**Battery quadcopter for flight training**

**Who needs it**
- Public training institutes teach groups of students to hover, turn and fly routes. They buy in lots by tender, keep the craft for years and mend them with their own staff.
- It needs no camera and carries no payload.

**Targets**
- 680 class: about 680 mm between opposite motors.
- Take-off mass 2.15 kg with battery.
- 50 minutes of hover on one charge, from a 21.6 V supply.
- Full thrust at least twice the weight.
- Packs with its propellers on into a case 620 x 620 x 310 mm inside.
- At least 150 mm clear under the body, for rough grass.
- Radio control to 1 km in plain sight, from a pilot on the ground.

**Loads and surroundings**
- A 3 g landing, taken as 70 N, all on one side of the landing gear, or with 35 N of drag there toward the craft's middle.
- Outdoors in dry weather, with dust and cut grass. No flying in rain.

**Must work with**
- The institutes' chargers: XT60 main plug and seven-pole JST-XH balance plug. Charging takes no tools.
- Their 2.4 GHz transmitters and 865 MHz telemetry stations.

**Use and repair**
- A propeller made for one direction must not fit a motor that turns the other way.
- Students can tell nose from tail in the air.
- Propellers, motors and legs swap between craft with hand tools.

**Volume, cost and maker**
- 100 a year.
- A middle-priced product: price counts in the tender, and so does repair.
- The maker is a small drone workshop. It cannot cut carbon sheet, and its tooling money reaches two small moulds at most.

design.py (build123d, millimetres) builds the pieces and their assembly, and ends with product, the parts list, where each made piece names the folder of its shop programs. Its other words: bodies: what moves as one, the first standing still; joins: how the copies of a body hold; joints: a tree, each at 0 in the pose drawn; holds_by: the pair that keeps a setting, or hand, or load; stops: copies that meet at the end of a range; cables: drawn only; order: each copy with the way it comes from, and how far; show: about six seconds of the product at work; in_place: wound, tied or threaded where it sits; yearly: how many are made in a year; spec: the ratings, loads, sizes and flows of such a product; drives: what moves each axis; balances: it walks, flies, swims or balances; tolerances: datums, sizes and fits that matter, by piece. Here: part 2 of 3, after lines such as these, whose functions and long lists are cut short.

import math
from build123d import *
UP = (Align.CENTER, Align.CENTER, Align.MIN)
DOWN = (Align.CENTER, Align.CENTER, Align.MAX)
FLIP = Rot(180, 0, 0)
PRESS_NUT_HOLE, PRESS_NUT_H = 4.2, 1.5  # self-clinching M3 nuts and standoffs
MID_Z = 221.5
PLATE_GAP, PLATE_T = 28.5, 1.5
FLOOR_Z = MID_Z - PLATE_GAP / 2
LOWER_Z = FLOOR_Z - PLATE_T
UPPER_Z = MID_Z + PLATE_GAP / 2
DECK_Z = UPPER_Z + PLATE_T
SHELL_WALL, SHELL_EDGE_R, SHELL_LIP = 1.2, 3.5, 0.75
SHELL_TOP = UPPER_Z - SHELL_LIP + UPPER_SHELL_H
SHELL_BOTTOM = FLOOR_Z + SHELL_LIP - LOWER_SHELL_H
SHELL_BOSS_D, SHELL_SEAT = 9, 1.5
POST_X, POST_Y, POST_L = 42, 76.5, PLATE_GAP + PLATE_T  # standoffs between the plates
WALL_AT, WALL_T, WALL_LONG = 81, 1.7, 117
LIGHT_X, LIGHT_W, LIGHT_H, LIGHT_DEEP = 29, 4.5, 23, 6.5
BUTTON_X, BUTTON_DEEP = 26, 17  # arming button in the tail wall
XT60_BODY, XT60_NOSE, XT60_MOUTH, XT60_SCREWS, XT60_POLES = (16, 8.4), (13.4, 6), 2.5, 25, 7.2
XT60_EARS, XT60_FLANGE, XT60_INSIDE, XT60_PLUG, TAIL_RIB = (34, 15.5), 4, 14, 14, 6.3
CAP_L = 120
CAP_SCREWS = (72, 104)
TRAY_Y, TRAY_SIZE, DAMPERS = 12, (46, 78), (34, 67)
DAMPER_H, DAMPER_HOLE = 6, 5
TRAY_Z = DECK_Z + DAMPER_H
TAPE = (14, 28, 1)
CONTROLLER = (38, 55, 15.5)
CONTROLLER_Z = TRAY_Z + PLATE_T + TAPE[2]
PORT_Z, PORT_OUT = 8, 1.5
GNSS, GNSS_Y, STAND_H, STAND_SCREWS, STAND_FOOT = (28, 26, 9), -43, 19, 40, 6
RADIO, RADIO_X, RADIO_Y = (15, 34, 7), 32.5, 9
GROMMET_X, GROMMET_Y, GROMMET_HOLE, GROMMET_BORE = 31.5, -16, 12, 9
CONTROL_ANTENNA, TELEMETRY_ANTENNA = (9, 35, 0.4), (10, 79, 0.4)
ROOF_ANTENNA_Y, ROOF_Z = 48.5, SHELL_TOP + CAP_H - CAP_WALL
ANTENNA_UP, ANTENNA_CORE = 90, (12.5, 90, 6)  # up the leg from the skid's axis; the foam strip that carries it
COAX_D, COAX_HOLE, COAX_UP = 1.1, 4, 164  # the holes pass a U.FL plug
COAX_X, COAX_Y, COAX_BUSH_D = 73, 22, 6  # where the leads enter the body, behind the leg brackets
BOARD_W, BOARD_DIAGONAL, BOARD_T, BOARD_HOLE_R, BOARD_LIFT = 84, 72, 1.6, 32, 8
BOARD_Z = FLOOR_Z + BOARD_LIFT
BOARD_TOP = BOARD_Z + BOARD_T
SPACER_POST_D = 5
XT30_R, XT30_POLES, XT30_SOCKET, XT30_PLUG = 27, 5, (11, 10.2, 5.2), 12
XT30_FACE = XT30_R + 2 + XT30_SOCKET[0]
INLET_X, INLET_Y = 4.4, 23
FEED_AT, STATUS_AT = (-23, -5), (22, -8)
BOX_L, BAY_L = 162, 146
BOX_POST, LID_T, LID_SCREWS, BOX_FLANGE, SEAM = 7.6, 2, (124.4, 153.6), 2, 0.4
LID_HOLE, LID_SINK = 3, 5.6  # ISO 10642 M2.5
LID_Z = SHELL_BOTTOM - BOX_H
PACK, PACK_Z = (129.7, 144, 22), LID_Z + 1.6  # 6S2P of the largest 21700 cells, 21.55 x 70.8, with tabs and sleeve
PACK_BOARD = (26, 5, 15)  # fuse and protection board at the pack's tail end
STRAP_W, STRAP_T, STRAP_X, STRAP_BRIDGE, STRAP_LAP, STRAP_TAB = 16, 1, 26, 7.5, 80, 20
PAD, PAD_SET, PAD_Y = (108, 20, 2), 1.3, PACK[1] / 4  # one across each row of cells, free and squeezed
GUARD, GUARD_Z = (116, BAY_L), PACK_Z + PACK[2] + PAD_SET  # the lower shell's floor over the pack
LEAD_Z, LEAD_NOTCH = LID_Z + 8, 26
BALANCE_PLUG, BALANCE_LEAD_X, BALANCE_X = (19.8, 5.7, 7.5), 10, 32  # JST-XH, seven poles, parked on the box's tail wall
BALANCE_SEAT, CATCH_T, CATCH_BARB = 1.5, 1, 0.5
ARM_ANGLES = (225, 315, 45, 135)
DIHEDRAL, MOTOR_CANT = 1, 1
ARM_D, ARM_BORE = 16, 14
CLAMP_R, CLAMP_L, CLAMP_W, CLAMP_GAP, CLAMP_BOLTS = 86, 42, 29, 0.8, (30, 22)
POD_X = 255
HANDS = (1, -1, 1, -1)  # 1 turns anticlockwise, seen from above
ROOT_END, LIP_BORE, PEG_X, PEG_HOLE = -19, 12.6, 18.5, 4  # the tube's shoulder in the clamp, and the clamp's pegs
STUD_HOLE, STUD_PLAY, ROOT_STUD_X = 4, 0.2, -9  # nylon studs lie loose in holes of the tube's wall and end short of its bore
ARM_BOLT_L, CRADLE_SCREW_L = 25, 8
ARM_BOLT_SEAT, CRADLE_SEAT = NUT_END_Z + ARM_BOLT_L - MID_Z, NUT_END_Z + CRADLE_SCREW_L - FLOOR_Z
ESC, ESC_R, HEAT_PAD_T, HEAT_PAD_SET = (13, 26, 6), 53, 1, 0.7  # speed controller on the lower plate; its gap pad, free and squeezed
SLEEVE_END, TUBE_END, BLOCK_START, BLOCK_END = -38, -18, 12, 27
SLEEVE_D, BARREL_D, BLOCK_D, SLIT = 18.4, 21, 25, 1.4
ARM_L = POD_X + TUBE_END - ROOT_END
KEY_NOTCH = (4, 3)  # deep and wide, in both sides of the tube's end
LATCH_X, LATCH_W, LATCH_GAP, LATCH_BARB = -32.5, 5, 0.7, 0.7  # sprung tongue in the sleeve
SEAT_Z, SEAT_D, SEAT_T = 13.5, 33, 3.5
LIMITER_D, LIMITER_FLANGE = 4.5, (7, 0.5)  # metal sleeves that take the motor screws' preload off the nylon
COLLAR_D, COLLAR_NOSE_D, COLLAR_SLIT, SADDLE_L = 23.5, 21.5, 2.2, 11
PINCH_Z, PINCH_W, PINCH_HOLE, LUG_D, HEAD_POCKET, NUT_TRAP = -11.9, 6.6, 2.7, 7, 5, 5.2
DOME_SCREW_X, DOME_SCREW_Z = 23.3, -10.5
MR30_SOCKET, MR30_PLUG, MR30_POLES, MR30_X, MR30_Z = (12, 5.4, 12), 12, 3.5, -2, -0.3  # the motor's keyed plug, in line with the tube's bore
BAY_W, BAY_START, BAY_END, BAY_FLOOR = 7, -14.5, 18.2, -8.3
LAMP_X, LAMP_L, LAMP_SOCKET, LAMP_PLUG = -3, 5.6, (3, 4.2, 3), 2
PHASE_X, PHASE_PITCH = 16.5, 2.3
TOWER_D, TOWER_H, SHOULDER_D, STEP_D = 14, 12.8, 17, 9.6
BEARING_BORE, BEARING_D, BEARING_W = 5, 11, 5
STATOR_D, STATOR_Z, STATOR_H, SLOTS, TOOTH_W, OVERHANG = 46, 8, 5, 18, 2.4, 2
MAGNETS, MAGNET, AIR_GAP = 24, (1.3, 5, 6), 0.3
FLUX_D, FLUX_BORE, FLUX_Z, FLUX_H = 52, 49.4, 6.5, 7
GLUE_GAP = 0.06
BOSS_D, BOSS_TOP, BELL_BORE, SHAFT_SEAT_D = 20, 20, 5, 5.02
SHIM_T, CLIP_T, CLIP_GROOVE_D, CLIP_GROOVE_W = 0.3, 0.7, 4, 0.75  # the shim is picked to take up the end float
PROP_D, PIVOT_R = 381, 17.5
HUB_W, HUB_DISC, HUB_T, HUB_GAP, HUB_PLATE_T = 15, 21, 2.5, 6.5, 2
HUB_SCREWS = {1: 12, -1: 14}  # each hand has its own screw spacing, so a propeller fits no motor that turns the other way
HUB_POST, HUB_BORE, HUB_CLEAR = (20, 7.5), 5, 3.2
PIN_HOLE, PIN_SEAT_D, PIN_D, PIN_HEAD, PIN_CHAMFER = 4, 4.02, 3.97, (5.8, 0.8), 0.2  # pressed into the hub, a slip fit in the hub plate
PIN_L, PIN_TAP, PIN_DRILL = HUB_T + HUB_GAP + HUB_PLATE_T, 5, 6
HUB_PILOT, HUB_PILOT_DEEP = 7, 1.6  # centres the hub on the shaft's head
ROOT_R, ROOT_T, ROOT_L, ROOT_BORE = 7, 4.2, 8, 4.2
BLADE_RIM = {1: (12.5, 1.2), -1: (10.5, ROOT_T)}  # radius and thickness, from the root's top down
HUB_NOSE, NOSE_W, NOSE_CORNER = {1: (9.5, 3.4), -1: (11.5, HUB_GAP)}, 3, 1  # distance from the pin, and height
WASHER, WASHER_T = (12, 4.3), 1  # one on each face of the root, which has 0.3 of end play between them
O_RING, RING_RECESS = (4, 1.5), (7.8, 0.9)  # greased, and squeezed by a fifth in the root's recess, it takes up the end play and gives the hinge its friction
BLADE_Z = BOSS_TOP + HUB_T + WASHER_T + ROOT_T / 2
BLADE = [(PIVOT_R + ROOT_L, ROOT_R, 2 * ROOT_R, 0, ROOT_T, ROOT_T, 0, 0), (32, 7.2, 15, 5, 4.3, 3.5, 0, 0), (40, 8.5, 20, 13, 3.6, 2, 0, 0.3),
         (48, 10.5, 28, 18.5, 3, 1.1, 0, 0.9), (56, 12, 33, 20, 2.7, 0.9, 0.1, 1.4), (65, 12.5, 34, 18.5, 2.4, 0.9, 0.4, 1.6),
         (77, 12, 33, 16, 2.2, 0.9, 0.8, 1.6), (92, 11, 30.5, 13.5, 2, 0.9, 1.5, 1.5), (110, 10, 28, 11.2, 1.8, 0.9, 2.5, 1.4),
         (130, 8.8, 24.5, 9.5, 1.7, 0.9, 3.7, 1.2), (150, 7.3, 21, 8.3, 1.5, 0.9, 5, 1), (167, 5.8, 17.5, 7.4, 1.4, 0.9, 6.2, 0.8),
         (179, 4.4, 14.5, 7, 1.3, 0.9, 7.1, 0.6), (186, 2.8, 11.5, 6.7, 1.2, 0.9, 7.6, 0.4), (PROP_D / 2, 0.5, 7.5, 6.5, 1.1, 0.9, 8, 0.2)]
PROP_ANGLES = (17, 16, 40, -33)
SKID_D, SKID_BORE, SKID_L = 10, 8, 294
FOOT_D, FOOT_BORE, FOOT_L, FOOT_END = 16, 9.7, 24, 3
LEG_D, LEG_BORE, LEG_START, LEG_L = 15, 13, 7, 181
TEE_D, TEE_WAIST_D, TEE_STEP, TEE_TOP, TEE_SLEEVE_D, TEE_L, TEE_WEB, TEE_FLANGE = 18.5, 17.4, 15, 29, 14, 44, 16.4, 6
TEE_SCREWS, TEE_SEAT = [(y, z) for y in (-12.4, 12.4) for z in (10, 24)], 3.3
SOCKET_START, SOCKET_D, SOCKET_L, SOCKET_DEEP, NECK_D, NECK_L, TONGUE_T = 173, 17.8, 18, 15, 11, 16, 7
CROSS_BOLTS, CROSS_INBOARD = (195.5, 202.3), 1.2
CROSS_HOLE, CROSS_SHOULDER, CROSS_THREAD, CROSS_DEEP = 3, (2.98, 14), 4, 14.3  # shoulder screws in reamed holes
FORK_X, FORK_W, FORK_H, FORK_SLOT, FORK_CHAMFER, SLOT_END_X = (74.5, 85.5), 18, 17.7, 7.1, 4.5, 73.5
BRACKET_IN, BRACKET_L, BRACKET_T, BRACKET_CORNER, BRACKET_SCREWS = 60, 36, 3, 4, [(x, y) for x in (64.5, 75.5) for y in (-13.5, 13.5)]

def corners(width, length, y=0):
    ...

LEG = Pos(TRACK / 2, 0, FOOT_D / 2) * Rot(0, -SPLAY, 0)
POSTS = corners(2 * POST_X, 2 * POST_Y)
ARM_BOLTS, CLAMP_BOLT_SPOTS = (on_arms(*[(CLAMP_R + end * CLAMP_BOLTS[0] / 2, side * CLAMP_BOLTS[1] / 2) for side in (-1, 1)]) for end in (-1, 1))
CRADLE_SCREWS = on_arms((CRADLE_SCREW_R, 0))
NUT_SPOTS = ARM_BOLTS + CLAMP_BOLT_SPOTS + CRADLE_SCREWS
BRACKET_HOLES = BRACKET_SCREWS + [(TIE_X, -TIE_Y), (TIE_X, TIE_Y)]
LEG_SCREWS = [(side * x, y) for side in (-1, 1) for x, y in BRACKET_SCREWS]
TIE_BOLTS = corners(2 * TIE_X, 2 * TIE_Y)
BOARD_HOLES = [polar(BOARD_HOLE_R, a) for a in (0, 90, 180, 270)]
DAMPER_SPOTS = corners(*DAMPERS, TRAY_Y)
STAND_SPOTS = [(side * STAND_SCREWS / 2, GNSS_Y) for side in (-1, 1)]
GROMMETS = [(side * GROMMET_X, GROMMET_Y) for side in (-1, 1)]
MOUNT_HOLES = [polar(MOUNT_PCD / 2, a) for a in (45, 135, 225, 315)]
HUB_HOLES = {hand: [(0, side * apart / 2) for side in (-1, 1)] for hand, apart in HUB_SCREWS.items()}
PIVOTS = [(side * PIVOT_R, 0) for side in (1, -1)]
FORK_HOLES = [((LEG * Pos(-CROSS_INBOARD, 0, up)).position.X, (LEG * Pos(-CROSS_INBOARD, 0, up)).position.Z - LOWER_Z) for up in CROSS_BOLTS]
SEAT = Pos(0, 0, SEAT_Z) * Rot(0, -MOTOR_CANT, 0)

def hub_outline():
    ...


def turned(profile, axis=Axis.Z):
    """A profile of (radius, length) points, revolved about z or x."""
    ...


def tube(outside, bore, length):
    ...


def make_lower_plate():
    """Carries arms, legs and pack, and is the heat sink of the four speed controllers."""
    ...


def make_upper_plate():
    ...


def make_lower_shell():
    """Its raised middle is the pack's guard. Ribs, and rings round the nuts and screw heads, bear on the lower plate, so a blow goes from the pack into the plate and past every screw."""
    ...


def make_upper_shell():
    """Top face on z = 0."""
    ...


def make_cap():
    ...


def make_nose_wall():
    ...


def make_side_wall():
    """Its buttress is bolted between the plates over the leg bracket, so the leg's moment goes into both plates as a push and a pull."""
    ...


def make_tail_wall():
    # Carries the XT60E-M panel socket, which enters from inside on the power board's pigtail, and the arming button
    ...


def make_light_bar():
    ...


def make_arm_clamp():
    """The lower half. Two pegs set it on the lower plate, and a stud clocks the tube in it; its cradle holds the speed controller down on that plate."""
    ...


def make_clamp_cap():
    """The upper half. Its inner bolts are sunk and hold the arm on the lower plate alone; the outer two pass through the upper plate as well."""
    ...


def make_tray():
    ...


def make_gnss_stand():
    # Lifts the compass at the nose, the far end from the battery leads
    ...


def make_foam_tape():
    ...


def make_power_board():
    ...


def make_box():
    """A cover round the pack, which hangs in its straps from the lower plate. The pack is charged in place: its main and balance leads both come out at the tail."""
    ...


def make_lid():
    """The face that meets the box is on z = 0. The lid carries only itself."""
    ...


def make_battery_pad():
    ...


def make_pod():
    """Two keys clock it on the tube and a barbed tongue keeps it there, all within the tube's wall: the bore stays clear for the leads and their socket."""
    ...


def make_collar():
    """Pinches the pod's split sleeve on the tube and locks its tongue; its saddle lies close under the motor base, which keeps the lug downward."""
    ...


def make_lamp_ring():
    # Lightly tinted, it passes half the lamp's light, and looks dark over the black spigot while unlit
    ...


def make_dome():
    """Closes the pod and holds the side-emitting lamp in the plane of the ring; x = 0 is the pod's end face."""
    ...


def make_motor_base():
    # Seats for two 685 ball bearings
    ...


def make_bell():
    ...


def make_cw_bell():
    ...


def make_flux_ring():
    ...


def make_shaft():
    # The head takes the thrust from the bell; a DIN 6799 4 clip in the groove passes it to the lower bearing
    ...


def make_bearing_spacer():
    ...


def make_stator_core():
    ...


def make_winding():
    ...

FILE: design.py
def make_magnet_set():
    with BuildPart() as magnets:
        with BuildSketch():
            with PolarLocations(STATOR_D / 2 + AIR_GAP + MAGNET[0], MAGNETS):
                Rectangle(2 * MAGNET[0], MAGNET[1])
            Circle((FLUX_BORE - GLUE_GAP) / 2, mode=Mode.INTERSECT)
        extrude(amount=MAGNET[2])
        add(tube(FLUX_BORE - GLUE_GAP, FLUX_BORE - 2, 1))
    return magnets.part


# ---------------------------------------------------------------- propellers
def propeller_hub(hand):
    with BuildPart() as hub:
        extrude(hub_outline(), amount=HUB_T, dir=(0, 0, 1))
        with BuildSketch(Plane.XY.offset(HUB_T)):
            SlotOverall(*HUB_POST, rotation=90)
        extrude(amount=HUB_GAP)
        from_pin, high = HUB_NOSE[hand]
        with BuildSketch(Plane.XY.offset(HUB_T)) as nose:  # keeps out the other hand's blades
            SlotOverall(*HUB_POST, rotation=90)
            RectangleRounded(2 * (PIVOT_R - from_pin), NOSE_W, NOSE_CORNER)
            fillet([v for v in nose.vertices() if abs(v.X) < 4 and abs(v.Y) < 2], NOSE_CORNER)
        extrude(amount=high)
        with BuildSketch():
            Circle(HUB_BORE / 2)
            with Locations(*HUB_HOLES[hand]):
                Circle(HUB_CLEAR / 2)
            with Locations(*PIVOTS):
                Circle(PIN_HOLE / 2)
        extrude(amount=HUB_T + HUB_GAP, mode=Mode.SUBTRACT)
        Cylinder(HUB_PILOT / 2, HUB_PILOT_DEEP, align=UP, mode=Mode.SUBTRACT)
    return hub.part


def make_hub():
    return propeller_hub(1)


def make_cw_hub():
    return propeller_hub(-1)


PIN_PROFILE = [(PIN_D / 2 - PIN_CHAMFER, PIN_L), (PIN_D / 2, PIN_L - PIN_CHAMFER), (PIN_D / 2, HUB_T), (PIN_SEAT_D / 2, HUB_T - 0.1), (PIN_SEAT_D / 2, 0), (PIN_HEAD[0] / 2, 0), (PIN_HEAD[0] / 2, -PIN_HEAD[1])]


def make_pivot_pin():
    """Steel, in double shear between hub and hub plate. The pivot screw seats on its end, so no swing of the blade turns that screw."""
    with BuildPart() as pin:
        add(turned([(0, PIN_L), *PIN_PROFILE, (0, -PIN_HEAD[1])]))
        with Locations((0, 0, PIN_L)):
            Cylinder(1.25, PIN_TAP, align=DOWN, mode=Mode.SUBTRACT)
            Cylinder(1.025, PIN_DRILL, align=DOWN, mode=Mode.SUBTRACT)
    return pin.part


def make_hub_plate():
    with BuildPart() as plate:
        with BuildSketch():
            add(hub_outline())
            with Locations(*PIVOTS):
                Circle(PIN_HOLE / 2, mode=Mode.SUBTRACT)
            with GridLocations(1, sum(HUB_SCREWS.values()) / 2, 1, 2):  # slots for the screws of either hand
                SlotCenterToCenter((HUB_SCREWS[-1] - HUB_SCREWS[1]) / 2, HUB_CLEAR, rotation=90, mode=Mode.SUBTRACT)
        extrude(amount=HUB_PLATE_T)
    return plate.part


def chord_point(row, y, lift=0):
    radius, _, _, angle, _, _, rise, _ = row
    return Vector(radius - PIVOT_R, y, rise + y * math.tan(math.radians(angle)) + lift)


def aerofoil(row):
    """A section of the blade: an arched back, a hollow face, and a land at each edge."""
    _, lead, chord, _, thick, land, _, camber = row
    belly = thick - land
    skin = lambda side, share: [chord_point(row, lead - u * chord, w * camber + side * (land / 2 + share * v * belly))
                                for u, v, w in ((0, 0, 0), (0.04, 1.5, 0.5), (0.45, 1.1, 1.95), (1, 0, 0))]
    back, face = skin(1, 0.75), skin(-1, 0.25)
    return Wire([Edge.make_bezier(*back), Edge.make_line(back[-1], face[-1]), Edge.make_bezier(*face[::-1]), Edge.make_line(face[0], back[0])])


def propeller_blade(hand):
    """An anticlockwise blade with the root rim of either hand. The pivot is the origin; the leading edge looks toward +y."""
    rim, rim_t = BLADE_RIM[hand]
    with BuildPart() as blade:
        with BuildSketch(Plane.XY.offset(-ROOT_T / 2)):
            Circle(ROOT_R)
            Rectangle(ROOT_L, 2 * ROOT_R, align=(Align.MIN, Align.CENTER))
            Circle(ROOT_BORE / 2, mode=Mode.SUBTRACT)
        extrude(amount=ROOT_T)
        with BuildSketch(Plane.XY.offset(ROOT_T / 2)):  # rim, which ends short of the aerofoil
            Circle(rim)
            with Locations((ROOT_L - 1, 0)):
                Rectangle(3 * rim, 3 * rim, align=(Align.MAX, Align.CENTER), mode=Mode.INTERSECT)
            Circle(ROOT_R - 1, mode=Mode.SUBTRACT)
        extrude(amount=-rim_t)
        with Locations((0, 0, ROOT_T / 2)):
            Cylinder(RING_RECESS[0] / 2, RING_RECESS[1], align=DOWN, mode=Mode.SUBTRACT)
        add(Solid.make_loft([aerofoil(row) for row in BLADE]))
    return blade.part


def make_ccw_blade():
    return propeller_blade(1)


def make_cw_blade():
    with BuildPart() as blade:
        add(mirror(propeller_blade(-1), Plane.XZ, mode=Mode.PRIVATE))
    return blade.part


# ---------------------------------------------------------------- landing gear
def leg_bracket(side):
    """Its top, on z = 0, bears on the lower plate; both cheeks are reamed for the cross bolts' shoulders, and the one toward the tail is tapped beyond them."""
    fork_x = side * sum(FORK_X) / 2
    with BuildPart() as bracket:
        with BuildSketch():
            with Locations((side * (BRACKET_IN + FORK_X[1]) / 2, 0)):
                RectangleRounded(FORK_X[1] - BRACKET_IN, BRACKET_L, BRACKET_CORNER)
            with Locations(*[(side * x, y) for x, y in BRACKET_HOLES]):
                Circle(1.5, mode=Mode.SUBTRACT)
        extrude(amount=-BRACKET_T)
        with Locations((fork_x, 0, 0)):
            Box(FORK_X[1] - FORK_X[0], FORK_W, FORK_H, align=DOWN)
        chamfer(bracket.edges().group_by(Axis.Z)[0].filter_by(Axis.Y).sort_by(Axis.X)[0 if side > 0 else -1], FORK_CHAMFER)
        with BuildSketch():
            with Locations((side * (SLOT_END_X + 15), 0)):
                SlotOverall(30 + FORK_SLOT, FORK_SLOT)
        extrude(amount=-FORK_H, mode=Mode.SUBTRACT)
        for d, deep in ((CROSS_HOLE, CROSS_DEEP), (2.5, FORK_W)):
            with BuildSketch(Plane.XZ.offset(FORK_W / 2)):
                with Locations(*[(side * x, z) for x, z in FORK_HOLES]):
                    Circle(d / 2)
            extrude(amount=-deep, mode=Mode.SUBTRACT)
    return bracket.part


def make_left_bracket():
    return leg_bracket(-1)


def make_right_bracket():
    return leg_bracket(1)


SOCKET_BORE = LEG_D + 0.2
SOCKET_OUTSIDE = [(SOCKET_D / 2 - 0.4, 0), (SOCKET_D / 2, 0.4), (SOCKET_D / 2, SOCKET_L - 1.5), (SOCKET_D / 2 - 1.5, SOCKET_L), (NECK_D / 2, SOCKET_L),
                  (NECK_D / 2, SOCKET_L + NECK_L - 1), (NECK_D / 2 - 1, SOCKET_L + NECK_L)]
SOCKET_INSIDE = [(SOCKET_BORE / 2, SOCKET_DEEP), (SOCKET_BORE / 2, 0.4), (SOCKET_BORE / 2 + 0.4, 0)]


def make_leg_socket():
    with BuildPart() as socket:
        add(turned(SOCKET_OUTSIDE + [(0, SOCKET_L + NECK_L), (0, SOCKET_DEEP)] + SOCKET_INSIDE))
        with BuildSketch(Plane.XY.offset(SOCKET_L)):
            with GridLocations(1, TONGUE_T + NECK_D, 1, 2):
                Rectangle(SOCKET_D, NECK_D)
        extrude(amount=NECK_L, mode=Mode.SUBTRACT)
        with BuildSketch(Plane.XZ):
            with Locations(*[(-CROSS_INBOARD, up - SOCKET_START) for up in CROSS_BOLTS]):
                Circle(CROSS_HOLE / 2)
        extrude(amount=NECK_D, both=True, mode=Mode.SUBTRACT)
    return socket.part


def make_tee():
    """Wraps round the skid, which runs along y; four screws across its slit pinch leg and skid."""
    with BuildPart() as tee:
        add(turned([(0, 0), (TEE_SLEEVE_D / 2 - 0.5, 0), (TEE_WAIST_D / 2, LEG_START), (TEE_WAIST_D / 2, TEE_STEP), (TEE_D / 2, TEE_STEP + 0.5), (TEE_D / 2, TEE_TOP - 1), (TEE_D / 2 - 1, TEE_TOP), (0, TEE_TOP)]))
        Cylinder(TEE_SLEEVE_D / 2, TEE_L, rotation=(90, 0, 0))
        with BuildSketch(Plane.YZ) as web:
            Polygon((-TEE_L / 2 + 2, 0), (TEE_L / 2 - 2, 0), (TEE_WEB, TEE_STEP), (TEE_WEB, TEE_TOP - 1.2), (-TEE_WEB, TEE_TOP - 1.2), (-TEE_WEB, TEE_STEP), align=None)
            fillet(web.vertices().group_by(Axis.Y)[-1], 3.8)
        extrude(amount=TEE_FLANGE, both=True)
        Box(SLIT, TEE_L, TEE_TOP, align=UP, mode=Mode.SUBTRACT)
        Cylinder(SKID_D / 2, TEE_L, rotation=(90, 0, 0), mode=Mode.SUBTRACT)
        add(turned([(0, LEG_START), (LEG_D / 2, LEG_START), (LEG_D / 2, TEE_TOP - 0.4), (LEG_D / 2 + 0.3, TEE_TOP), (0, TEE_TOP)]), mode=Mode.SUBTRACT)
        with BuildSketch(Plane.YZ):
            with Locations(*TEE_SCREWS):
                Circle(PINCH_HOLE / 2)
        extrude(amount=TEE_D, both=True, mode=Mode.SUBTRACT)
        with BuildSketch(Plane.YZ.offset(TEE_SEAT)):
            with Locations(*TEE_SCREWS):
                Circle(HEAD_POCKET / 2)
        extrude(amount=TEE_D, mode=Mode.SUBTRACT)
        with BuildSketch(Plane.YZ.offset(-TEE_SEAT)):  # nut traps
            with Locations(*TEE_SCREWS):
                RegularPolygon(NUT_TRAP / 2, 6, major_radius=False, rotation=30)
        extrude(amount=-TEE_D, mode=Mode.SUBTRACT)
    return tee.part


def make_leg_tube():
    """Glass fibre, which lets the antenna inside it radiate. The lead leaves toward the tail, where sideways bending is nil; a dab of silicone grips it there."""
    with BuildPart() as part:
        add(tube(LEG_D, LEG_BORE, LEG_L))
        with Locations(Pos(0, 0, COAX_UP - LEG_START) * TO_TAIL):  # hole for the lead
            Cylinder(COAX_HOLE / 2, LEG_D, align=UP, mode=Mode.SUBTRACT)
    return part.part


def make_antenna_core():
    # Its corners are squeezed in the leg's bore
    with BuildPart() as core:
        with BuildSketch():
            RectangleRounded(*ANTENNA_CORE[:2], 4)
        extrude(amount=ANTENNA_CORE[2])
    return core.part


def make_skid_cap():
    with BuildPart() as cap:
        Cylinder(FOOT_D / 2, FOOT_L, align=UP)
        fillet(cap.edges().filter_by(GeomType.CIRCLE), 2)
        Cylinder(FOOT_BORE / 2, FOOT_L - FOOT_END, align=UP, mode=Mode.SUBTRACT)
    return cap.part


# ---------------------------------------------------------------- bought units
def block(size, corner, edge=0.6):
    with BuildPart() as unit:
        with BuildSketch():
            RectangleRounded(*size[:2], corner)
        extrude(amount=size[2])
        chamfer(unit.edges().group_by(Axis.Z)[-1], edge)
    return unit.part


def make_battery():
    with BuildPart() as pack:
        with BuildSketch(Plane.XZ):
            SlotOverall(PACK[0], PACK[2], align=(Align.CENTER, Align.MIN))
        extrude(amount=PACK[1] / 2, both=True)
        with Locations((0, PACK[1] / 2, 2)):
            Box(*PACK_BOARD, align=(Align.CENTER, Align.MIN, Align.MIN))
    return pack.part


def make_strap():
    """Round the pack and its guard, and over a bridge of the lower plate at each end; it laps under the pack and ends in a pull tab. z = 0 is the pack's underside."""
    def loop(t):
        half = [(PACK[1] / 2 + t, -t), (PACK[1] / 2 + t, FLOOR_Z - PACK_Z + t), (PACK[1] / 2 - STRAP_BRIDGE - t, FLOOR_Z - PACK_Z + t), (PACK[1] / 2 - STRAP_BRIDGE - t, GUARD_Z + SHELL_WALL - PACK_Z + t)]
        return half + [(-y, z) for y, z in half[::-1]]

    with BuildPart() as strap:
        with BuildSketch(Plane.YZ) as section:
            Polygon(*loop(STRAP_T), align=None)
            fillet(section.vertices(), STRAP_T)
            Polygon(*loop(0), align=None, mode=Mode.SUBTRACT)
            with Locations((0, -STRAP_T)):
                Rectangle(STRAP_LAP, STRAP_T, align=(Align.CENTER, Align.MAX))
            with Locations((STRAP_LAP / 2, -2 * STRAP_T)):
                Rectangle(STRAP_TAB, STRAP_T / 2, align=Align.MIN)
        extrude(amount=STRAP_W / 2, both=True)
    return strap.part


def make_controller():
    with BuildPart() as unit:
        add(block(CONTROLLER, 3, 1.2))
        with Locations((0, 0, PORT_Z)):  # JST-GH plugs in their sockets
            with Locations((0, CONTROLLER[1] / 2 - 11.5)):
                Box(CONTROLLER[0] + 2 * PORT_OUT, 16, 4.2)
            with Locations((0, CONTROLLER[1] / 2)):
                Box(10, 2 * PORT_OUT, 4.2)
            with Locations((0, -CONTROLLER[1] / 2 + 8)):
                Box(CONTROLLER[0] + 2 * PORT_OUT, 8, 4.2)
    return unit.part


def make_gnss():
    with BuildPart() as unit:
        add(block((*GNSS[:2], GNSS[2] - 4), 2))
        Box(20, 20, GNSS[2], align=UP)
    return unit.part


def make_esc():
    with BuildPart() as unit:
        Box(*ESC, align=UP)
        chamfer(unit.edges().filter_by(Axis.Y).group_by(Axis.Z)[-1], 0.8)
    return unit.part


def make_xt60_socket():
    """z = 0 is the wall's outer face; the flange, with its two nuts, lies behind the wall."""
    with BuildPart() as socket:
        with BuildSketch(Plane.XY.offset(-WALL_T)):
            RectangleRounded(*XT60_EARS, 4)
            with GridLocations(XT60_SCREWS, 1, 2, 1):
                Circle(1.5, mode=Mode.SUBTRACT)
        extrude(amount=-XT60_FLANGE)
        with Locations((0, 0, XT60_MOUTH)):
            Box(*XT60_BODY, XT60_MOUTH + XT60_INSIDE - 3, align=DOWN)
        with GridLocations(XT60_POLES, 1, 2, 1):
            Cylinder(2.2, XT60_INSIDE, align=DOWN)
        with Locations((0, 0, XT60_MOUTH)):
            Box(*XT60_NOSE, 7.6, align=DOWN, mode=Mode.SUBTRACT)
    return socket.part


def make_xt60_plug():
    with BuildPart() as plug:
        Box(*XT60_BODY, XT60_PLUG, align=UP)
        chamfer(plug.edges().filter_by(Axis.Z).group_by(Axis.X)[0], 2)
        Box(XT60_NOSE[0], XT60_NOSE[1] + 0.04, 7.4, align=DOWN)
    return plug.part


def keyed_bar(size, start, end, inset=0):
    """A connector's section along x, with the two bevelled corners that key it."""
    with BuildPart() as bar:
        with BuildSketch(Plane.YZ.offset(start)) as section:
            Rectangle(size[1] - 2 * inset, size[2] - 2 * inset)
            chamfer(section.vertices().group_by(Axis.X if size[1] > size[2] else Axis.Y)[-1], min(size[1:]) / 5)
        extrude(amount=end - start)
    return bar.part


def lead_socket(size):
    """Its mouth is on x = 0 and looks toward +x."""
    with BuildPart() as socket:
        add(keyed_bar(size, -size[0], 0))
        add(keyed_bar(size, -size[0] / 2 - 0.2, 0, 0.6), mode=Mode.SUBTRACT)
    return socket.part


def lead_plug(size, length):
    with BuildPart() as plug:
        add(keyed_bar(size, 0, length))
        add(keyed_bar(size, -size[0] / 2, 0, 0.58))
    return plug.part


def make_arm_lamp():
    """A 5 mm LED along x whose hollow cone throws the light out sideways, on a two-pole socket."""
    with BuildPart() as lamp:
        add(turned([(0, 0), (2.9, 0), (2.9, 1), (2.5, 1), (2.5, LAMP_L), (2.1, LAMP_L), (0, LAMP_L - 2.1)], Axis.X))
        add(Pos(-LAMP_SOCKET[0], 0, 0) * Rot(0, 0, 180) * lead_socket(LAMP_SOCKET))
    return lamp.part


def slab(size):
    with BuildPart() as part:
        Box(*size, align=UP)
    return part.part


def make_button():
    with BuildPart() as button:
        add(turned([(0, 5 - BUTTON_DEEP), (4.75, 5 - BUTTON_DEEP), (4.75, -WALL_T), (3.5, -WALL_T), (3.5, 3.5), (2, 3.5), (2, 8), (0, 8)]))
        with Locations((0, 0, -BUTTON_DEEP)):
            Box(6, 0.6, 5, align=UP)
    return button.part


def led(d, high):
    with BuildPart() as lamp:
        Cylinder(d / 2, high, align=UP)
        fillet(lamp.edges().group_by(Axis.Z)[-1], d / 2 - 0.15)
        Cylinder(d / 2 + 0.4, 1, align=UP)
        Box(3, 0.5, 4, align=DOWN)
    return lamp.part


def make_damper():
    r, top = DAMPER_HOLE / 2, DAMPER_H + PLATE_T
    return turned([(1.2, -PLATE_T - 1.4), (r, -PLATE_T - 1.4), (r + 1, -PLATE_T), (r, -PLATE_T), (r, 0), (r + 1.2, 0), (r + 2.2, 2), (r + 2.2, DAMPER_H - 2), (r + 1.2, DAMPER_H),
                   (r, DAMPER_H), (r, top), (r + 1, top), (r, top + 1.4), (1.2, top + 1.4)])


def make_grommet():
    r, bore = GROMMET_HOLE / 2, GROMMET_BORE / 2
    return turned([(bore, -1.2), (r + 0.6, -1.2), (r + 1.2, 0), (r, 0), (r, PLATE_T), (r + 1.2, PLATE_T), (r + 0.6, PLATE_T + 1.2), (bore, PLATE_T + 1.2)])


def bearing_ring(seat, race):
    """One ring of a 685 bearing: the diameter that is seated has its corners broken."""
    r, corner = seat / 2, math.copysign(0.25, race - seat)
    return turned([(race / 2, 0), (r + corner, 0), (r, 0.25), (r, BEARING_W - 0.25), (r + corner, BEARING_W), (race / 2, BEARING_W)])


def make_o_ring():
    with BuildPart() as ring:
        Torus(sum(O_RING) / 2, O_RING[1] / 2)
    return ring.part


def make_clip():
    with BuildPart() as clip:
        with BuildSketch():
            Circle(4.5)
            Circle(CLIP_GROOVE_D / 2, mode=Mode.SUBTRACT)
            Polygon((0, -1.7), (1.1, -1.7), (5, -2.6), (5, 2.6), (1.1, 1.7), (0, 1.7), align=None, mode=Mode.SUBTRACT)
        extrude(amount=CLIP_T)
    return clip.part


def screw(kind, d, length):
    head, high, key = {("button", 3): (5.7, 1.65, 2), ("button", 2.5): (4.7, 1.4, 1.5), ("cap", 3): (5.5, 3, 2.5), ("pan", 2.2): (4.2, 1.8, 0)}[kind, d]
    tip = (0.1 * d, 0.8 * d) if kind == "pan" else (0.38 * d, 0.12 * d)
    with BuildPart() as part:
        with BuildSketch(Plane.XZ):
            with BuildLine():
                rim, crown = (head / 2, high * {"button": 0.15, "cap": 0.9, "pan": 0.5}[kind]), (head * {"button": 0.22, "cap": 0.45, "pan": 0.33}[kind], high)
                Polyline(crown, (0, high), (0, -length), (tip[0], -length), (d / 2, tip[1] - length), (d / 2, 0), (head / 2, 0), rim)
                RadiusArc(crown, rim, head * 0.55)
            make_face()
        revolve(axis=Axis.Z)
        with BuildSketch(Plane.XY.offset(high)):
            if key:
                RegularPolygon(key / 2, 6, major_radius=False)
            else:
                Rectangle(2.2, 0.5)
                Rectangle(0.5, 2.2)
        extrude(amount=-0.55 * high, mode=Mode.SUBTRACT)
    return part.part


def make_lid_screw():
    r, head = 1.25, LID_SINK / 2
    with BuildPart() as part:
        add(turned([(0, 0), (head, 0), (r, r - head), (r, -5.75), (1, -6), (0, -6)]))
        with BuildSketch():
            RegularPolygon(0.75, 6, major_radius=False)
        extrude(amount=-1.1, mode=Mode.SUBTRACT)
    return part.part


def nut(d, flats, high):
    with BuildPart() as part:
        with BuildSketch():
            RegularPolygon(flats / 2, 6, major_radius=False)
            Circle(d / 2, mode=Mode.SUBTRACT)
        extrude(amount=high)
    return part.part


def make_lock_nut():
    with BuildPart() as part:
        add(nut(2.5, 5, 2))
        add(turned([(1.25, 2), (2.35, 2), (2, 2.75), (1.25, 2.75)]))
    return part.part


def flanged_screw(d, length):
    with BuildPart() as part:
        add(screw("button", d, length))
        Cylinder(1.15 * d, 0.2 * d, align=UP)
    return part.part


def make_cross_bolt():
    (d, long), r = CROSS_SHOULDER, 1.25
    with BuildPart() as part:
        add(turned([(0, 2), (2.2, 2), (2.5, 1.7), (2.5, 0), (d / 2, 0), (d / 2, 0.2 - long), (d / 2 - 0.2, -long), (r, -long), (r, 0.3 - long - CROSS_THREAD), (r - 0.3, -long - CROSS_THREAD), (0, -long - CROSS_THREAD)]))
        with BuildSketch(Plane.XY.offset(2)):
            RegularPolygon(1, 6, major_radius=False)
        extrude(amount=-1.4, mode=Mode.SUBTRACT)
    return part.part


def make_arm_tube():
    """Along x, from the pod's origin. Holes and notches are cut in one jig and sealed with resin; nothing is pressed into them."""
    with BuildPart() as part:
        add(Pos(TUBE_END - ARM_L, 0, 0) * TO_X * tube(ARM_D, ARM_BORE, ARM_L))
        with Locations(Pos(ROOT_STUD_X - POD_X, 0, 0) * FLIP, Pos(LATCH_X, 0, 0)):  # for the clamp's stud and the pod's barb
            Cylinder(STUD_HOLE / 2, ARM_D, align=UP, mode=Mode.SUBTRACT)
        with BuildSketch(Plane.XZ):  # for the pod's keys
            with Locations((TUBE_END, 0)):
                SlotOverall(2 * KEY_NOTCH[0], KEY_NOTCH[1])
        extrude(amount=ARM_D, both=True, mode=Mode.SUBTRACT)
    return part.part


def make_limiter():
    (flange, thick), r = LIMITER_FLANGE, LIMITER_D / 2 + 0.02
    return turned([(1.6, -thick), (flange / 2, -thick), (flange / 2, 0), (r, 0), (r, SEAT_T - 0.3), (r - 0.2, SEAT_T), (1.6, SEAT_T)])


def make_press_nut():
    return turned([(1.5, -0.9), (PRESS_NUT_HOLE / 2, -0.9), (PRESS_NUT_HOLE / 2, 0), (3.15, 0), (3.15, PRESS_NUT_H), (1.5, PRESS_NUT_H)])


# ---------------------------------------------------------------- places
TO_X, TO_NOSE, TO_TAIL = Rot(0, 90, 0), Rot(90, 0, 0), Rot(-90, 0, 0)
CLAMPS = [Pos(0, 0, MID_Z) * Rot(0, 0, a) * Pos(CLAMP_R, 0, 0) for a in ARM_ANGLES]
ROOTS = [Pos(0, 0, FLOOR_Z) * Rot(0, 0, a) for a in ARM_ANGLES]
OUTLETS = [r * Pos(XT30_FACE, 0, BOARD_TOP - FLOOR_Z + XT30_SOCKET[2] / 2) for r in ROOTS]
ARMS = [c * Rot(0, -DIHEDRAL, 0) for c in CLAMPS]
PODS = [arm * Pos(POD_X, 0, 0) for arm in ARMS]
MOTORS = [pod * SEAT for pod in PODS]
ROTORS = [m * Rot(0, 0, turn - a) for m, a, turn in zip(MOTORS, ARM_ANGLES, PROP_ANGLES)]
HINGES = [r * Rot(0, 0, half) * Pos(PIVOT_R, 0, 0) for r in ROTORS for half in (0, 180)]
WALLS = [Pos(0, 0, MID_Z) * Rot(0, 0, a) * Pos(0, -WALL_AT, 0) for a in (0, 90, 180, 270)]
LEGS = [Rot(0, 0, half) * LEG for half in (180, 0)]
LEG_TUBES = [leg * Rot(0, 0, half) for leg, half in zip(LEGS, (180, 0))]
LEG_ANTENNAS = [leg * Pos(0, ANTENNA_CORE[2] / 2, ANTENNA_UP) * TO_TAIL for leg in LEG_TUBES]
ROOF_ANTENNA = Pos(0, ROOF_ANTENNA_Y, ROOF_Z) * Rot(0, 0, 90) * FLIP
PINCH = Pos(TUBE_END - SADDLE_L / 2, 0, PINCH_Z)
PHASE_JOINT = Pos(MR30_X, 0, MR30_Z)
LAMP = Pos(BLOCK_END + LAMP_X, 0, 0)
LAMP_JOINT = LAMP * Pos(-LAMP_SOCKET[0], 0, 0) * Rot(0, 0, 180)
BALANCE = Pos(BALANCE_X, BOX_L / 2 + BALANCE_SEAT, LEAD_Z) * TO_TAIL
INLET = Pos(0, WALL_AT, MID_Z) * TO_TAIL
BEARINGS = [m * Pos(0, 0, z) for m in MOTORS for z in (0, TOWER_H - BEARING_W)]
HUB_TOP = BOSS_TOP + HUB_T + HUB_GAP + HUB_PLATE_T
at = lambda spots, z: [Pos(x, y, z) for x, y in spots]

if __name__ == "__main__":
    button_m3 = {n: screw("button", 3, n) for n in (5, 6, 8, 10, 16, 35)}
    motor_screw, arm_bolt, pivot_screw = screw("cap", 3, 8), flanged_screw(3, ARM_BOLT_L), flanged_screw(2.5, 4)
    cross_bolt, pinch_screw, lid_screw = make_cross_bolt(), screw("button", 2.5, 10), make_lid_screw()
    tapping, limiter, bearing_spacer, antenna_core, control_antenna = screw("pan", 2.2, 6.5), make_limiter(), make_bearing_spacer(), make_antenna_core(), slab(CONTROL_ANTENNA)
    press_nut, lock_nut, insert = make_press_nut(), make_lock_nut(), turned([(1.25, -4), (1.75, -4), (1.75, 0), (1.25, 0)])
    clamp, clamp_cap, side_wall, tape, pad, damper, grommet = make_arm_clamp(), make_clamp_cap(), make_side_wall(), make_foam_tape(), make_battery_pad(), make_damper(), make_grommet()
    standoff, spacer, radio, strap = tube(PRESS_NUT_HOLE, 3, POST_L), tube(SPACER_POST_D, 3, BOARD_LIFT), block(RADIO, 1.5), make_strap()

    xt30, xt30_plug, mr30, mr30_plug = lead_socket(XT30_SOCKET), lead_plug(XT30_SOCKET, XT30_PLUG), lead_socket(MR30_SOCKET), lead_plug(MR30_SOCKET, MR30_PLUG)
    esc, heat_pad, lamp, lamp_plug = make_esc(), slab((*ESC[:2], HEAT_PAD_T)), make_arm_lamp(), lead_plug(LAMP_SOCKET, LAMP_PLUG)
    arm_tube, pod, collar, ring, dome = make_arm_tube(), make_pod(), make_collar(), make_lamp_ring(), make_dome()
    base, core, winding, flux, magnets, shaft, clip = make_motor_base(), make_stator_core(), make_winding(), make_flux_ring(), make_magnet_set(), make_shaft(), make_clip()
    outer, inner, shim = bearing_ring(BEARING_D, 7.3), bearing_ring(BEARING_BORE, 6.9), tube(7, BEARING_BORE + 0.1, SHIM_T)
    bell, cw_bell, hub, cw_hub = make_bell(), make_cw_bell(), make_hub(), make_cw_hub()
    hub_plate, pivot_pin, ccw, cw, washer, o_ring = make_hub_plate(), make_pivot_pin(), make_ccw_blade(), make_cw_blade(), tube(*WASHER, WASHER_T), make_o_ring()
    socket, leg_tube, tee, skid, skid_cap = make_leg_socket(), make_leg_tube(), make_tee(), tube(SKID_D, SKID_BORE, SKID_L), make_skid_cap()
    assembly = Compound(children=[
        Pos(0, 0, LOWER_Z) * make_lower_plate(),  # Lower plate-1
        Pos(0, 0, UPPER_Z) * make_upper_plate(),  # Upper plate-1
        *[c * clamp for c in CLAMPS],  # Arm clamp
        *[c * clamp_cap for c in CLAMPS],  # Clamp cap
        *[p * arm_bolt for p in at(ARM_BOLTS, MID_Z + ARM_BOLT_SEAT)],  # Arm bolt
        *[p * button_m3[35] for p in at(CLAMP_BOLT_SPOTS, DECK_Z)],  # Clamp bolt
        *[p * button_m3[CRADLE_SCREW_L] for p in at(CRADLE_SCREWS, FLOOR_Z + CRADLE_SEAT)],  # Cradle screw
        *[p * FLIP * press_nut for p in at(NUT_SPOTS, LOWER_Z)],  # Clamp nut
        *[p * standoff for p in at(POSTS, LOWER_Z)],  # Standoff
        *[r * Pos(ESC_R, 0, HEAT_PAD_SET) * esc for r in ROOTS],  # Speed controller
        *[r * Pos(ESC_R, 0, HEAT_PAD_SET - HEAT_PAD_T) * heat_pad for r in ROOTS],  # Thermal pad
        WALLS[0] * make_nose_wall(),  # Nose wall-1
        *[w * side_wall for w in WALLS[1::2]],  # Side wall
        WALLS[2] * make_tail_wall(),  # Tail wall-1
        WALLS[0] * Pos(LIGHT_X, 0, 0) * make_light_bar(),  # Light bar-1
        WALLS[0] * Pos(LIGHT_X, LIGHT_DEEP + 1, 0) * TO_NOSE * led(3, 5.15),  # Status lamp-1
        INLET * make_xt60_socket(),  # Battery socket-1
        *[INLET * Pos(side * XT60_SCREWS / 2, 0, 0) * button_m3[6] for side in (-1, 1)],  # Socket screw
        INLET * Pos(0, 0, XT60_MOUTH) * make_xt60_plug(),  # Battery plug-1
        INLET * Pos(BUTTON_X, 0, 0) * make_button(),  # Arming button-1
        INLET * Pos(BUTTON_X, 0, 0) * nut(7, 10, 2),  # Button nut-1
        *[p * spacer for p in at(BOARD_HOLES, FLOOR_Z)],  # Board spacer
        *[p * FLIP * button_m3[5] for p in at(BOARD_HOLES, LOWER_Z)],  # Spacer screw
        Pos(0, 0, BOARD_Z) * make_power_board(),  # Power board-1
        *[p * button_m3[5] for p in at(BOARD_HOLES, BOARD_TOP)],  # Board screw
        *[o * xt30 for o in OUTLETS],  # Arm connector
        *[o * xt30_plug for o in OUTLETS],  # Arm plug
        *[p * grommet for p in at(GROMMETS, UPPER_Z)],  # Grommet
        *[p * damper for p in at(DAMPER_SPOTS, DECK_Z)],  # Damper
        Pos(0, TRAY_Y, TRAY_Z) * make_tray(),  # Tray-1
        *[Pos(0, TRAY_Y + y, TRAY_Z + PLATE_T) * Rot(0, 0, 90) * tape for y in (-18, 18)],  # Foam tape
        Pos(0, TRAY_Y, CONTROLLER_Z) * Rot(0, 0, 180) * make_controller(),  # Flight controller-1
        *[Pos(side * RADIO_X, RADIO_Y, DECK_Z) * tape for side in (-1, 1)],  # Foam tape
        Pos(-RADIO_X, RADIO_Y, DECK_Z + TAPE[2]) * radio,  # Receiver-1
        Pos(RADIO_X, RADIO_Y, DECK_Z + TAPE[2]) * radio,  # Telemetry radio-1
        Pos(0, GNSS_Y, DECK_Z) * make_gnss_stand(),  # GNSS stand-1
        *[p * FLIP * tapping for p in at(STAND_SPOTS, UPPER_Z)],  # Stand screw
        Pos(0, GNSS_Y, DECK_Z + STAND_H) * Rot(0, 0, 90) * tape,  # Foam tape
        Pos(0, GNSS_Y, DECK_Z + STAND_H + TAPE[2]) * make_gnss(),  # GNSS unit-1
        Pos(0, 0, SHELL_TOP) * make_upper_shell(),  # Upper shell-1
        *[p * button_m3[10] for p in at(POSTS, DECK_Z + SHELL_SEAT)],  # Shell screw
        Pos(0, 0, SHELL_TOP) * make_cap(),  # Cap-1
        *[p * FLIP * tapping for p in at(corners(*CAP_SCREWS), SHELL_TOP - SHELL_WALL)],  # Cap screw
        Pos(0, 0, SHELL_BOTTOM) * make_lower_shell(),  # Lower shell-1
        Pos(0, 0, LID_Z) * make_box(),  # Box-1
        *[p * FLIP * button_m3[16] for p in at(POSTS, SHELL_BOTTOM - BOX_FLANGE)],  # Box screw
        *[p * FLIP * insert for p in at(corners(*LID_SCREWS), LID_Z)],  # Insert
        *[Pos(0, side * PAD_Y, GUARD_Z - PAD[2]) * pad for side in (-1, 1)],  # Battery pad
        Pos(0, 0, PACK_Z) * make_battery(),  # Battery-1
        BALANCE * slab(BALANCE_PLUG),  # Balance plug-1
        *[Pos(side * STRAP_X, 0, PACK_Z) * strap for side in (-1, 1)],  # Battery strap
        Pos(0, 0, LID_Z) * make_lid(),  # Lid-1
        *[p * FLIP * lid_screw for p in at(corners(*LID_SCREWS), LID_Z - LID_T)],  # Lid screw
        *[p * arm_tube for p in PODS],  # Arm tube
        *[p * pod for p in PODS],  # Pod
        *[p * collar for p in PODS[:2]],  # Nose collar
        *[p * collar for p in PODS[2:]],  # Tail collar
        *[p * PINCH * TO_NOSE * Pos(0, 0, PINCH_W / 2) * pinch_screw for p in PODS],  # Pinch screw
        *[p * PINCH * TO_TAIL * Pos(0, 0, PINCH_W / 2) * lock_nut for p in PODS],  # Pinch nut
        *[p * PHASE_JOINT * mr30 for p in PODS],  # Phase socket
        *[p * PHASE_JOINT * mr30_plug for p in PODS],  # Phase plug
        *[p * Pos(BLOCK_END, 0, 0) * TO_X * ring for p in PODS[:2]],  # Smoked ring
        PODS[2] * Pos(BLOCK_END, 0, 0) * TO_X * ring,  # Blue ring-1
        PODS[3] * Pos(BLOCK_END, 0, 0) * TO_X * ring,  # Amber ring-1
        *[p * Pos(BLOCK_END, 0, 0) * dome for p in PODS],  # Dome
        *[p * LAMP * lamp for p in PODS],  # Arm lamp
        *[p * LAMP_JOINT * lamp_plug for p in PODS],  # Lamp plug
        *[p * Pos(DOME_SCREW_X, 0, DOME_SCREW_Z) * FLIP * tapping for p in PODS],  # Dome screw
        *[m * p * limiter for m in MOTORS for p in at(MOUNT_HOLES, -SEAT_T)],  # Motor sleeve
        *[m * p * FLIP * motor_screw for m in MOTORS for p in at(MOUNT_HOLES, -SEAT_T - LIMITER_FLANGE[1])],  # Motor screw
        *[m * base for m in MOTORS],  # Motor base
        *[m * core for m in MOTORS],  # Stator core
        *[m * winding for m in MOTORS],  # Stator winding
        *[b * outer for b in BEARINGS],  # Bearing outer ring
        *[b * inner for b in BEARINGS],  # Bearing inner ring
        *[r * shaft for r in ROTORS],  # Shaft
        *[r * Pos(0, 0, z) * bearing_spacer for r in ROTORS for z in (BEARING_W, TOWER_H)],  # Bearing spacer
        *[r * bell for r in ROTORS[0::2]],  # Bell
        *[r * cw_bell for r in ROTORS[1::2]],  # CW bell
        *[r * Pos(0, 0, FLUX_Z) * flux for r in ROTORS],  # Flux ring
        *[r * Pos(0, 0, FLUX_Z + FLUX_H - MAGNET[2]) * magnets for r in ROTORS],  # Magnet set
        *[r * Pos(0, 0, -SHIM_T) * shim for r in ROTORS],  # Shim
        *[r * Pos(0, 0, -SHIM_T - CLIP_T) * clip for r in ROTORS],  # Clip
        *[r * Pos(0, 0, BOSS_TOP) * hub for r in ROTORS[0::2]],  # Hub
        *[r * Pos(0, 0, BOSS_TOP) * cw_hub for r in ROTORS[1::2]],  # CW hub
        *[h * Pos(0, 0, BOSS_TOP) * pivot_pin for h in HINGES],  # Pivot pin
        *[h * Pos(0, 0, BOSS_TOP + HUB_T + z) * washer for h in HINGES for z in (0, HUB_GAP - WASHER_T)],  # Blade washer
        *[h * Pos(0, 0, BLADE_Z) * ccw for h in HINGES[0:2] + HINGES[4:6]],  # CCW blade
        *[h * Pos(0, 0, BLADE_Z) * cw for h in HINGES[2:4] + HINGES[6:8]],  # CW blade
        *[h * Pos(0, 0, (BLADE_Z + ROOT_T / 2 - RING_RECESS[1] + HUB_TOP - HUB_PLATE_T - WASHER_T) / 2) * o_ring for h in HINGES],  # Friction ring
        *[r * Pos(0, 0, HUB_TOP - HUB_PLATE_T) * hub_plate for r in ROTORS],  # Hub plate
        *[h * Pos(0, 0, HUB_TOP) * pivot_screw for h in HINGES],  # Pivot screw
        *[r * p * button_m3[16] for r, hand in zip(ROTORS, HANDS) for p in at(HUB_HOLES[hand], HUB_TOP)],  # Hub screw
        Pos(0, 0, LOWER_Z) * make_left_bracket(),  # Left bracket-1
        Pos(0, 0, LOWER_Z) * make_right_bracket(),  # Right bracket-1
        *[p * button_m3[5] for p in at(LEG_SCREWS, FLOOR_Z)],  # Bracket screw
        *[p * button_m3[35] for p in at(TIE_BOLTS, DECK_Z)],  # Tie bolt
        *[leg * Pos(0, 0, SOCKET_START) * socket for leg in LEGS],  # Leg socket
        *[Pos(side * x, -FORK_W / 2, LOWER_Z + z) * TO_NOSE * cross_bolt for side in (-1, 1) for x, z in FORK_HOLES[:1]],  # Lower cross bolt
        *[Pos(side * x, -FORK_W / 2, LOWER_Z + z) * TO_NOSE * cross_bolt for side in (-1, 1) for x, z in FORK_HOLES[1:]],  # Upper cross bolt
        *[leg * Pos(0, 0, LEG_START) * leg_tube for leg in LEG_TUBES],  # Leg tube
        *[a * Pos(0, 0, -ANTENNA_CORE[2]) * antenna_core for a in LEG_ANTENNAS],  # Antenna core
        *[a * control_antenna for a in (LEG_ANTENNAS[0], ROOF_ANTENNA)],  # Control antenna
        LEG_ANTENNAS[1] * slab(TELEMETRY_ANTENNA),  # Telemetry antenna-1
        *[leg * tee for leg in LEGS],  # Tee
        *[leg * Pos(TEE_SEAT, y, z) * TO_X * pinch_screw for leg in LEGS for y, z in TEE_SCREWS],  # Tee screw
        *[leg * Pos(-TEE_SEAT, y, z) * TO_X * FLIP * lock_nut for leg in LEGS for y, z in TEE_SCREWS],  # Tee nut
        *[leg * Pos(0, -SKID_L / 2, 0) * TO_TAIL * skid for leg in LEGS],  # Skid tube
        *[leg * end * Pos(0, 0, SKID_L / 2 + FOOT_END - FOOT_L) * skid_cap for leg in LEGS for end in (TO_TAIL, TO_NOSE)],  # Skid cap
    ])


# ---------------------------------------------------------------- wiring
def way(place, point, direction):
    """A point of a cable and its direction there, given in the coordinates of a place."""
    start = (place * Pos(*point)).position
    return ["frame", [round(v, 2) for v in start], [round(v, 3) for v in ((place * Pos(*point) * Pos(*direction)).position - start).normalized()]]


def cable(d, colour, *ways):
    return {"d": d, "finish": colour + " rubber", "through": list(ways)}


HERE, PX, NX, PY, NY, Z_UP, Z_DOWN = Pos(), (1, 0, 0), (-1, 0, 0), (0, 1, 0), (0, -1, 0), (0, 0, 1), (0, 0, -1)
POLES = ((-1, "red"), (1, "black"))
PORT_X, PORT_Y = CONTROLLER[0] / 2 + PORT_OUT, TRAY_Y - CONTROLLER[1] / 2 + 11.5


def through_grommet(side, dx, dy):
    return [way(HERE, (side * (GROMMET_X + dx), GROMMET_Y + dy, z), Z_DOWN) for z in (DECK_Z + 1.5, UPPER_Z - 1)]


def from_controller(side, dx, dy, y):
    return [way(HERE, (side * PORT_X, PORT_Y + y, CONTROLLER_Z + PORT_Z), (side, 0, 0)), *through_grommet(side, dx, dy)]


def arm_wiring(k):
    """The supply loops toward the craft's side; the motor's leads loop the other way, which gives the slack to lift their plug out of the pod."""
    root, arm, pod, motor, s = ROOTS[k], ARMS[k], PODS[k], MOTORS[k], -HANDS[k]
    end, low, toward_side, away = ESC[1] / 2, HEAT_PAD_SET + ESC[2] / 2, (0, s, 0), (0, -s, 0)
    out = []
    for side, colour in POLES:
        turn, high, reach = (59.4, 15, 0) if side == s else (62.2, 16.5, 2.5)
        pad = ESC_R - side * s * XT30_POLES / 2
        out.append(cable(2.4, colour, way(OUTLETS[k], (XT30_PLUG, side * XT30_POLES / 2, 0), PX), way(root, (turn, s * (end - 2), high), toward_side),
                         way(root, ((turn + pad) / 2, s * (end + 7.5 + reach), (high + low) / 2), (pad - turn, 0, low - high)), way(root, (pad, s * end, low), away)))

    def down_the_arm(lane, y, z):
        u = ESC_R + lane * PHASE_PITCH
        return [way(root, (u, -s * end, low), away), way(root, (u - 1.5, -s * (end + 8), low + 8), (-0.2, 0, 1)), way(root, (u - 3, -s * end, low + 16), toward_side),
                way(arm, (ROOT_END - 4, -s * (lane - 0.5) * PHASE_PITCH, 3.4), (1, 0, -0.1)), way(arm, (CLAMP_L, s * y, z), PX), way(pod, (SLEEVE_END, s * y, z), PX)]

    for lane, pole, colour, in_tube in ((-1, -1, "red", (1.1, -1.8)), (0, 1, "yellow", (0.6, 0.4)), (1, 0, "black", (-1.1, -1.1))):
        joint, y = pod * PHASE_JOINT * Pos(0, 0, pole * MR30_POLES), {-1: -1, 0: 1, 1: 0}[pole] * PHASE_PITCH
        out.append(cable(2, colour, *down_the_arm(lane, *in_tube), way(joint, (-MR30_SOCKET[0], 0, 0), PX)))
        out.append(cable(2, colour, way(joint, (MR30_PLUG, 0, 0), PX), way(motor, (PHASE_X, y, -1), Z_UP), way(motor, (PHASE_X, y, STATOR_Z - OVERHANG - 0.2), Z_UP)))
    groove = BAY_FLOOR + 1
    for side, colour in POLES:
        y = side * 0.5
        out.append(cable(0.8, colour, *down_the_arm(1.9 - side * 0.2, y - 2.2, -3), way(pod, (TUBE_END - 1, s * y, 1 - ARM_BORE / 2), (1, 0, -0.2)), way(pod, (BAY_START + 2, s * y, groove), PX),
                         way(pod, (MR30_X + MR30_PLUG + 1, s * y, groove), PX), way(pod * LAMP_JOINT, (LAMP_PLUG, -s * y, 0), NX)))
    side, tail = (-1, 1, 1, -1)[k], k > 1
    over = [way(HERE, (side * (GROMMET_X + 5), GROMMET_Y + 9, FLOOR_Z + 20), (side * 0.15, 1, 0)), way(root, (ESC_R - 10, s * (end + 3), 17), (1, -s, -0.7))] if tail else []
    out.append(cable(1.5, "white", *(from_controller(side, 2.4, 1, 2.5) if tail else from_controller(side, 1, -2.7, -2.5)), *over, way(root, (ESC_R - 4, s * (end - 3), HEAT_PAD_SET + ESC[2]), Z_DOWN)))
    return out


def wiring():
    plug_y, radio_top = WALL_AT + XT60_MOUTH + XT60_PLUG, DECK_Z + TAPE[2] + RADIO[2]
    out = [lead for k in range(4) for lead in arm_wiring(k)]
    for side, colour in POLES:
        x = side * XT60_POLES / 2
        out.append(cable(3.8, colour, way(HERE, (x, PACK[1] / 2 + PACK_BOARD[1], LEAD_Z), PY), way(HERE, (x, plug_y, LEAD_Z), PY),
                         way(HERE, (x, plug_y + (MID_Z - LEAD_Z) / 2, (MID_Z + LEAD_Z) / 2), Z_UP), way(HERE, (x, plug_y, MID_Z), NY)))
        out.append(cable(3.8, colour, way(HERE, (x, WALL_AT - XT60_INSIDE, MID_Z), NY), way(HERE, (side * INLET_X, INLET_Y + 13, BOARD_TOP + 13), NY),
                         way(HERE, (side * INLET_X, INLET_Y, BOARD_TOP), Z_DOWN)))
    back, loop = BOX_L / 2 + BALANCE_SEAT + BALANCE_PLUG[2], (BALANCE_X - BALANCE_LEAD_X) / 2
    out.append(cable(3.5, "black", way(HERE, (BALANCE_LEAD_X, PACK[1] / 2 + PACK_BOARD[1], LEAD_Z), PY), way(HERE, (BALANCE_LEAD_X, back, LEAD_Z), PY),
                     way(HERE, (BALANCE_X - loop, back + loop, LEAD_Z), PX), way(HERE, (BALANCE_X, back, LEAD_Z), NY)))
    out.append(cable(2, "red", *from_controller(-1, -1.9, -1.2, -6.5), way(HERE, (*FEED_AT, BOARD_TOP + 4), Z_DOWN)))
    out.append(cable(1.5, "black", *from_controller(1, -1.9, -1.2, -6.5), way(HERE, (GROMMET_X - 2, GROMMET_Y + 8, FLOOR_Z + 21), PY),
                     way(HERE, (BUTTON_X + 6, 47, FLOOR_Z + 24), PY), way(HERE, (BUTTON_X, WALL_AT - BUTTON_DEEP, MID_Z), PY)))
    out.append(cable(1.5, "green", way(HERE, (*STATUS_AT, BOARD_TOP + 4), Z_UP), way(HERE, (STATUS_AT[0], STATUS_AT[1] - 10, FLOOR_Z + 24), NY),
                     way(HERE, (LIGHT_X, -49, FLOOR_Z + 24), NY), way(HERE, (LIGHT_X, LIGHT_DEEP + 5 - WALL_AT, MID_Z), NY)))
    out.append(cable(1.8, "black", way(HERE, (0, TRAY_Y - CONTROLLER[1] / 2 - PORT_OUT, CONTROLLER_Z + PORT_Z), NY), way(HERE, (0, GNSS_Y + GNSS[1] / 2, DECK_Z + STAND_H + TAPE[2] + 2), NY)))
    for side, leg in zip((-1, 1), LEG_TUBES):
        for y, colour in ((-1.25, "red"), (0, "white"), (1.25, "black")):
            out.append(cable(0.9, colour, way(HERE, (side * PORT_X, TRAY_Y + CONTROLLER[1] / 2 - 8 + y, CONTROLLER_Z + PORT_Z), (side, 0, 0)), way(HERE, (side * RADIO_X, RADIO_Y + RADIO[1] / 2 - 2.5 + y, radio_top), Z_DOWN)))
        behind, on_core = SOCKET_D / 2 + 2, ANTENNA_CORE[2] / 2 + CONTROL_ANTENNA[2] + COAX_D / 2
        out.append(cable(COAX_D, "black", way(HERE, (side * (GROMMET_X - 1), RADIO_Y - RADIO[1] / 2, radio_top - 2), NY), *through_grommet(side, -0.8, 2.6),
                         way(HERE, (side * (GROMMET_X + 1), GROMMET_Y + 7, UPPER_Z - 5.5), (side * 0.4, 1, 0)), way(HERE, (side * (COAX_X - 15), COAX_Y - 7, UPPER_Z - 5), (side, 0.6, -0.2)),
                         *[way(HERE, (side * COAX_X, COAX_Y, z), Z_DOWN) for z in (FLOOR_Z + 2, SHELL_BOTTOM + 1)], way(HERE, (side * (COAX_X + 6), COAX_Y - 3, SHELL_BOTTOM - 5), (side, -0.6, -0.6)),
                         way(leg, (0, behind, SOCKET_START + 4), Z_DOWN), way(leg, (0, behind, COAX_UP + 4), Z_DOWN), way(leg, (0, behind - 4, COAX_UP), NY), way(leg, (0, behind - 8, COAX_UP - 4), Z_DOWN),
                         way(leg, (0, on_core, ANTENNA_UP + ANTENNA_CORE[1] / 2), Z_DOWN), way(leg, (0, on_core, ANTENNA_UP), Z_DOWN)))
    # The roof antenna's lead lies in a loop, so the canopy lifts far enough to unplug it
    under_roof, loop_y, loop_z = ROOF_Z - CONTROL_ANTENNA[2] - COAX_D / 2, CAP_L / 2 - 6, SHELL_TOP + 10
    out.append(cable(COAX_D, "black", way(HERE, (-RADIO_X, RADIO_Y + RADIO[1] / 2, radio_top - 2), PY), way(HERE, (5 - RADIO_X, loop_y - 10, loop_z - 2), (0.6, 0.8, 0.2)),
                     way(HERE, (-12, loop_y, loop_z), PX), way(HERE, (14, loop_y, loop_z), PX), way(HERE, (22, loop_y - 2, (loop_z + under_roof) / 2), (0, -0.3, 1)),
                     way(HERE, (14, ROOF_ANTENNA_Y, under_roof), NX), way(HERE, (0, ROOF_ANTENNA_Y, under_roof), NX)))
    return out


# ---------------------------------------------------------------- product
def names(piece, count, first=1):
    return [f"{piece}-{n}" for n in range(first, first + count)]


def of_arm(piece, k, each=1):
    return names(piece, each, k * each + 1)


def toward(place, direction):
    return way(place, (0, 0, 0), direction)[2]


def put(copies, direction=None, travel=0):
    copies = [copies] if isinstance(copies, str) else list(copies)
    return {"put": copies, "from": list(direction), "travel": travel} if direction else {"put": copies}


def made(folder, material, finish, **more):
    return {"folder": folder, "material": material, "finish": finish, **more}


def unit(name, finish, material, grams, **more):
    return {"bought": name, "finish": finish, "material": material, "grams": grams, **more}


def black(name):
    return {"bought": name, "finish": "blackened steel"}


def tapped(d, pitch, *holes):
    return [{"male": False, "d": d, "pitch": pitch, "from": list(a), "to": list(b)} for a, b in holes]


def threaded(d, pitch, start, end):
    return [{"male": True, "d": d, "pitch": pitch, "from": [0, 0, start], "to": [0, 0, end]}]
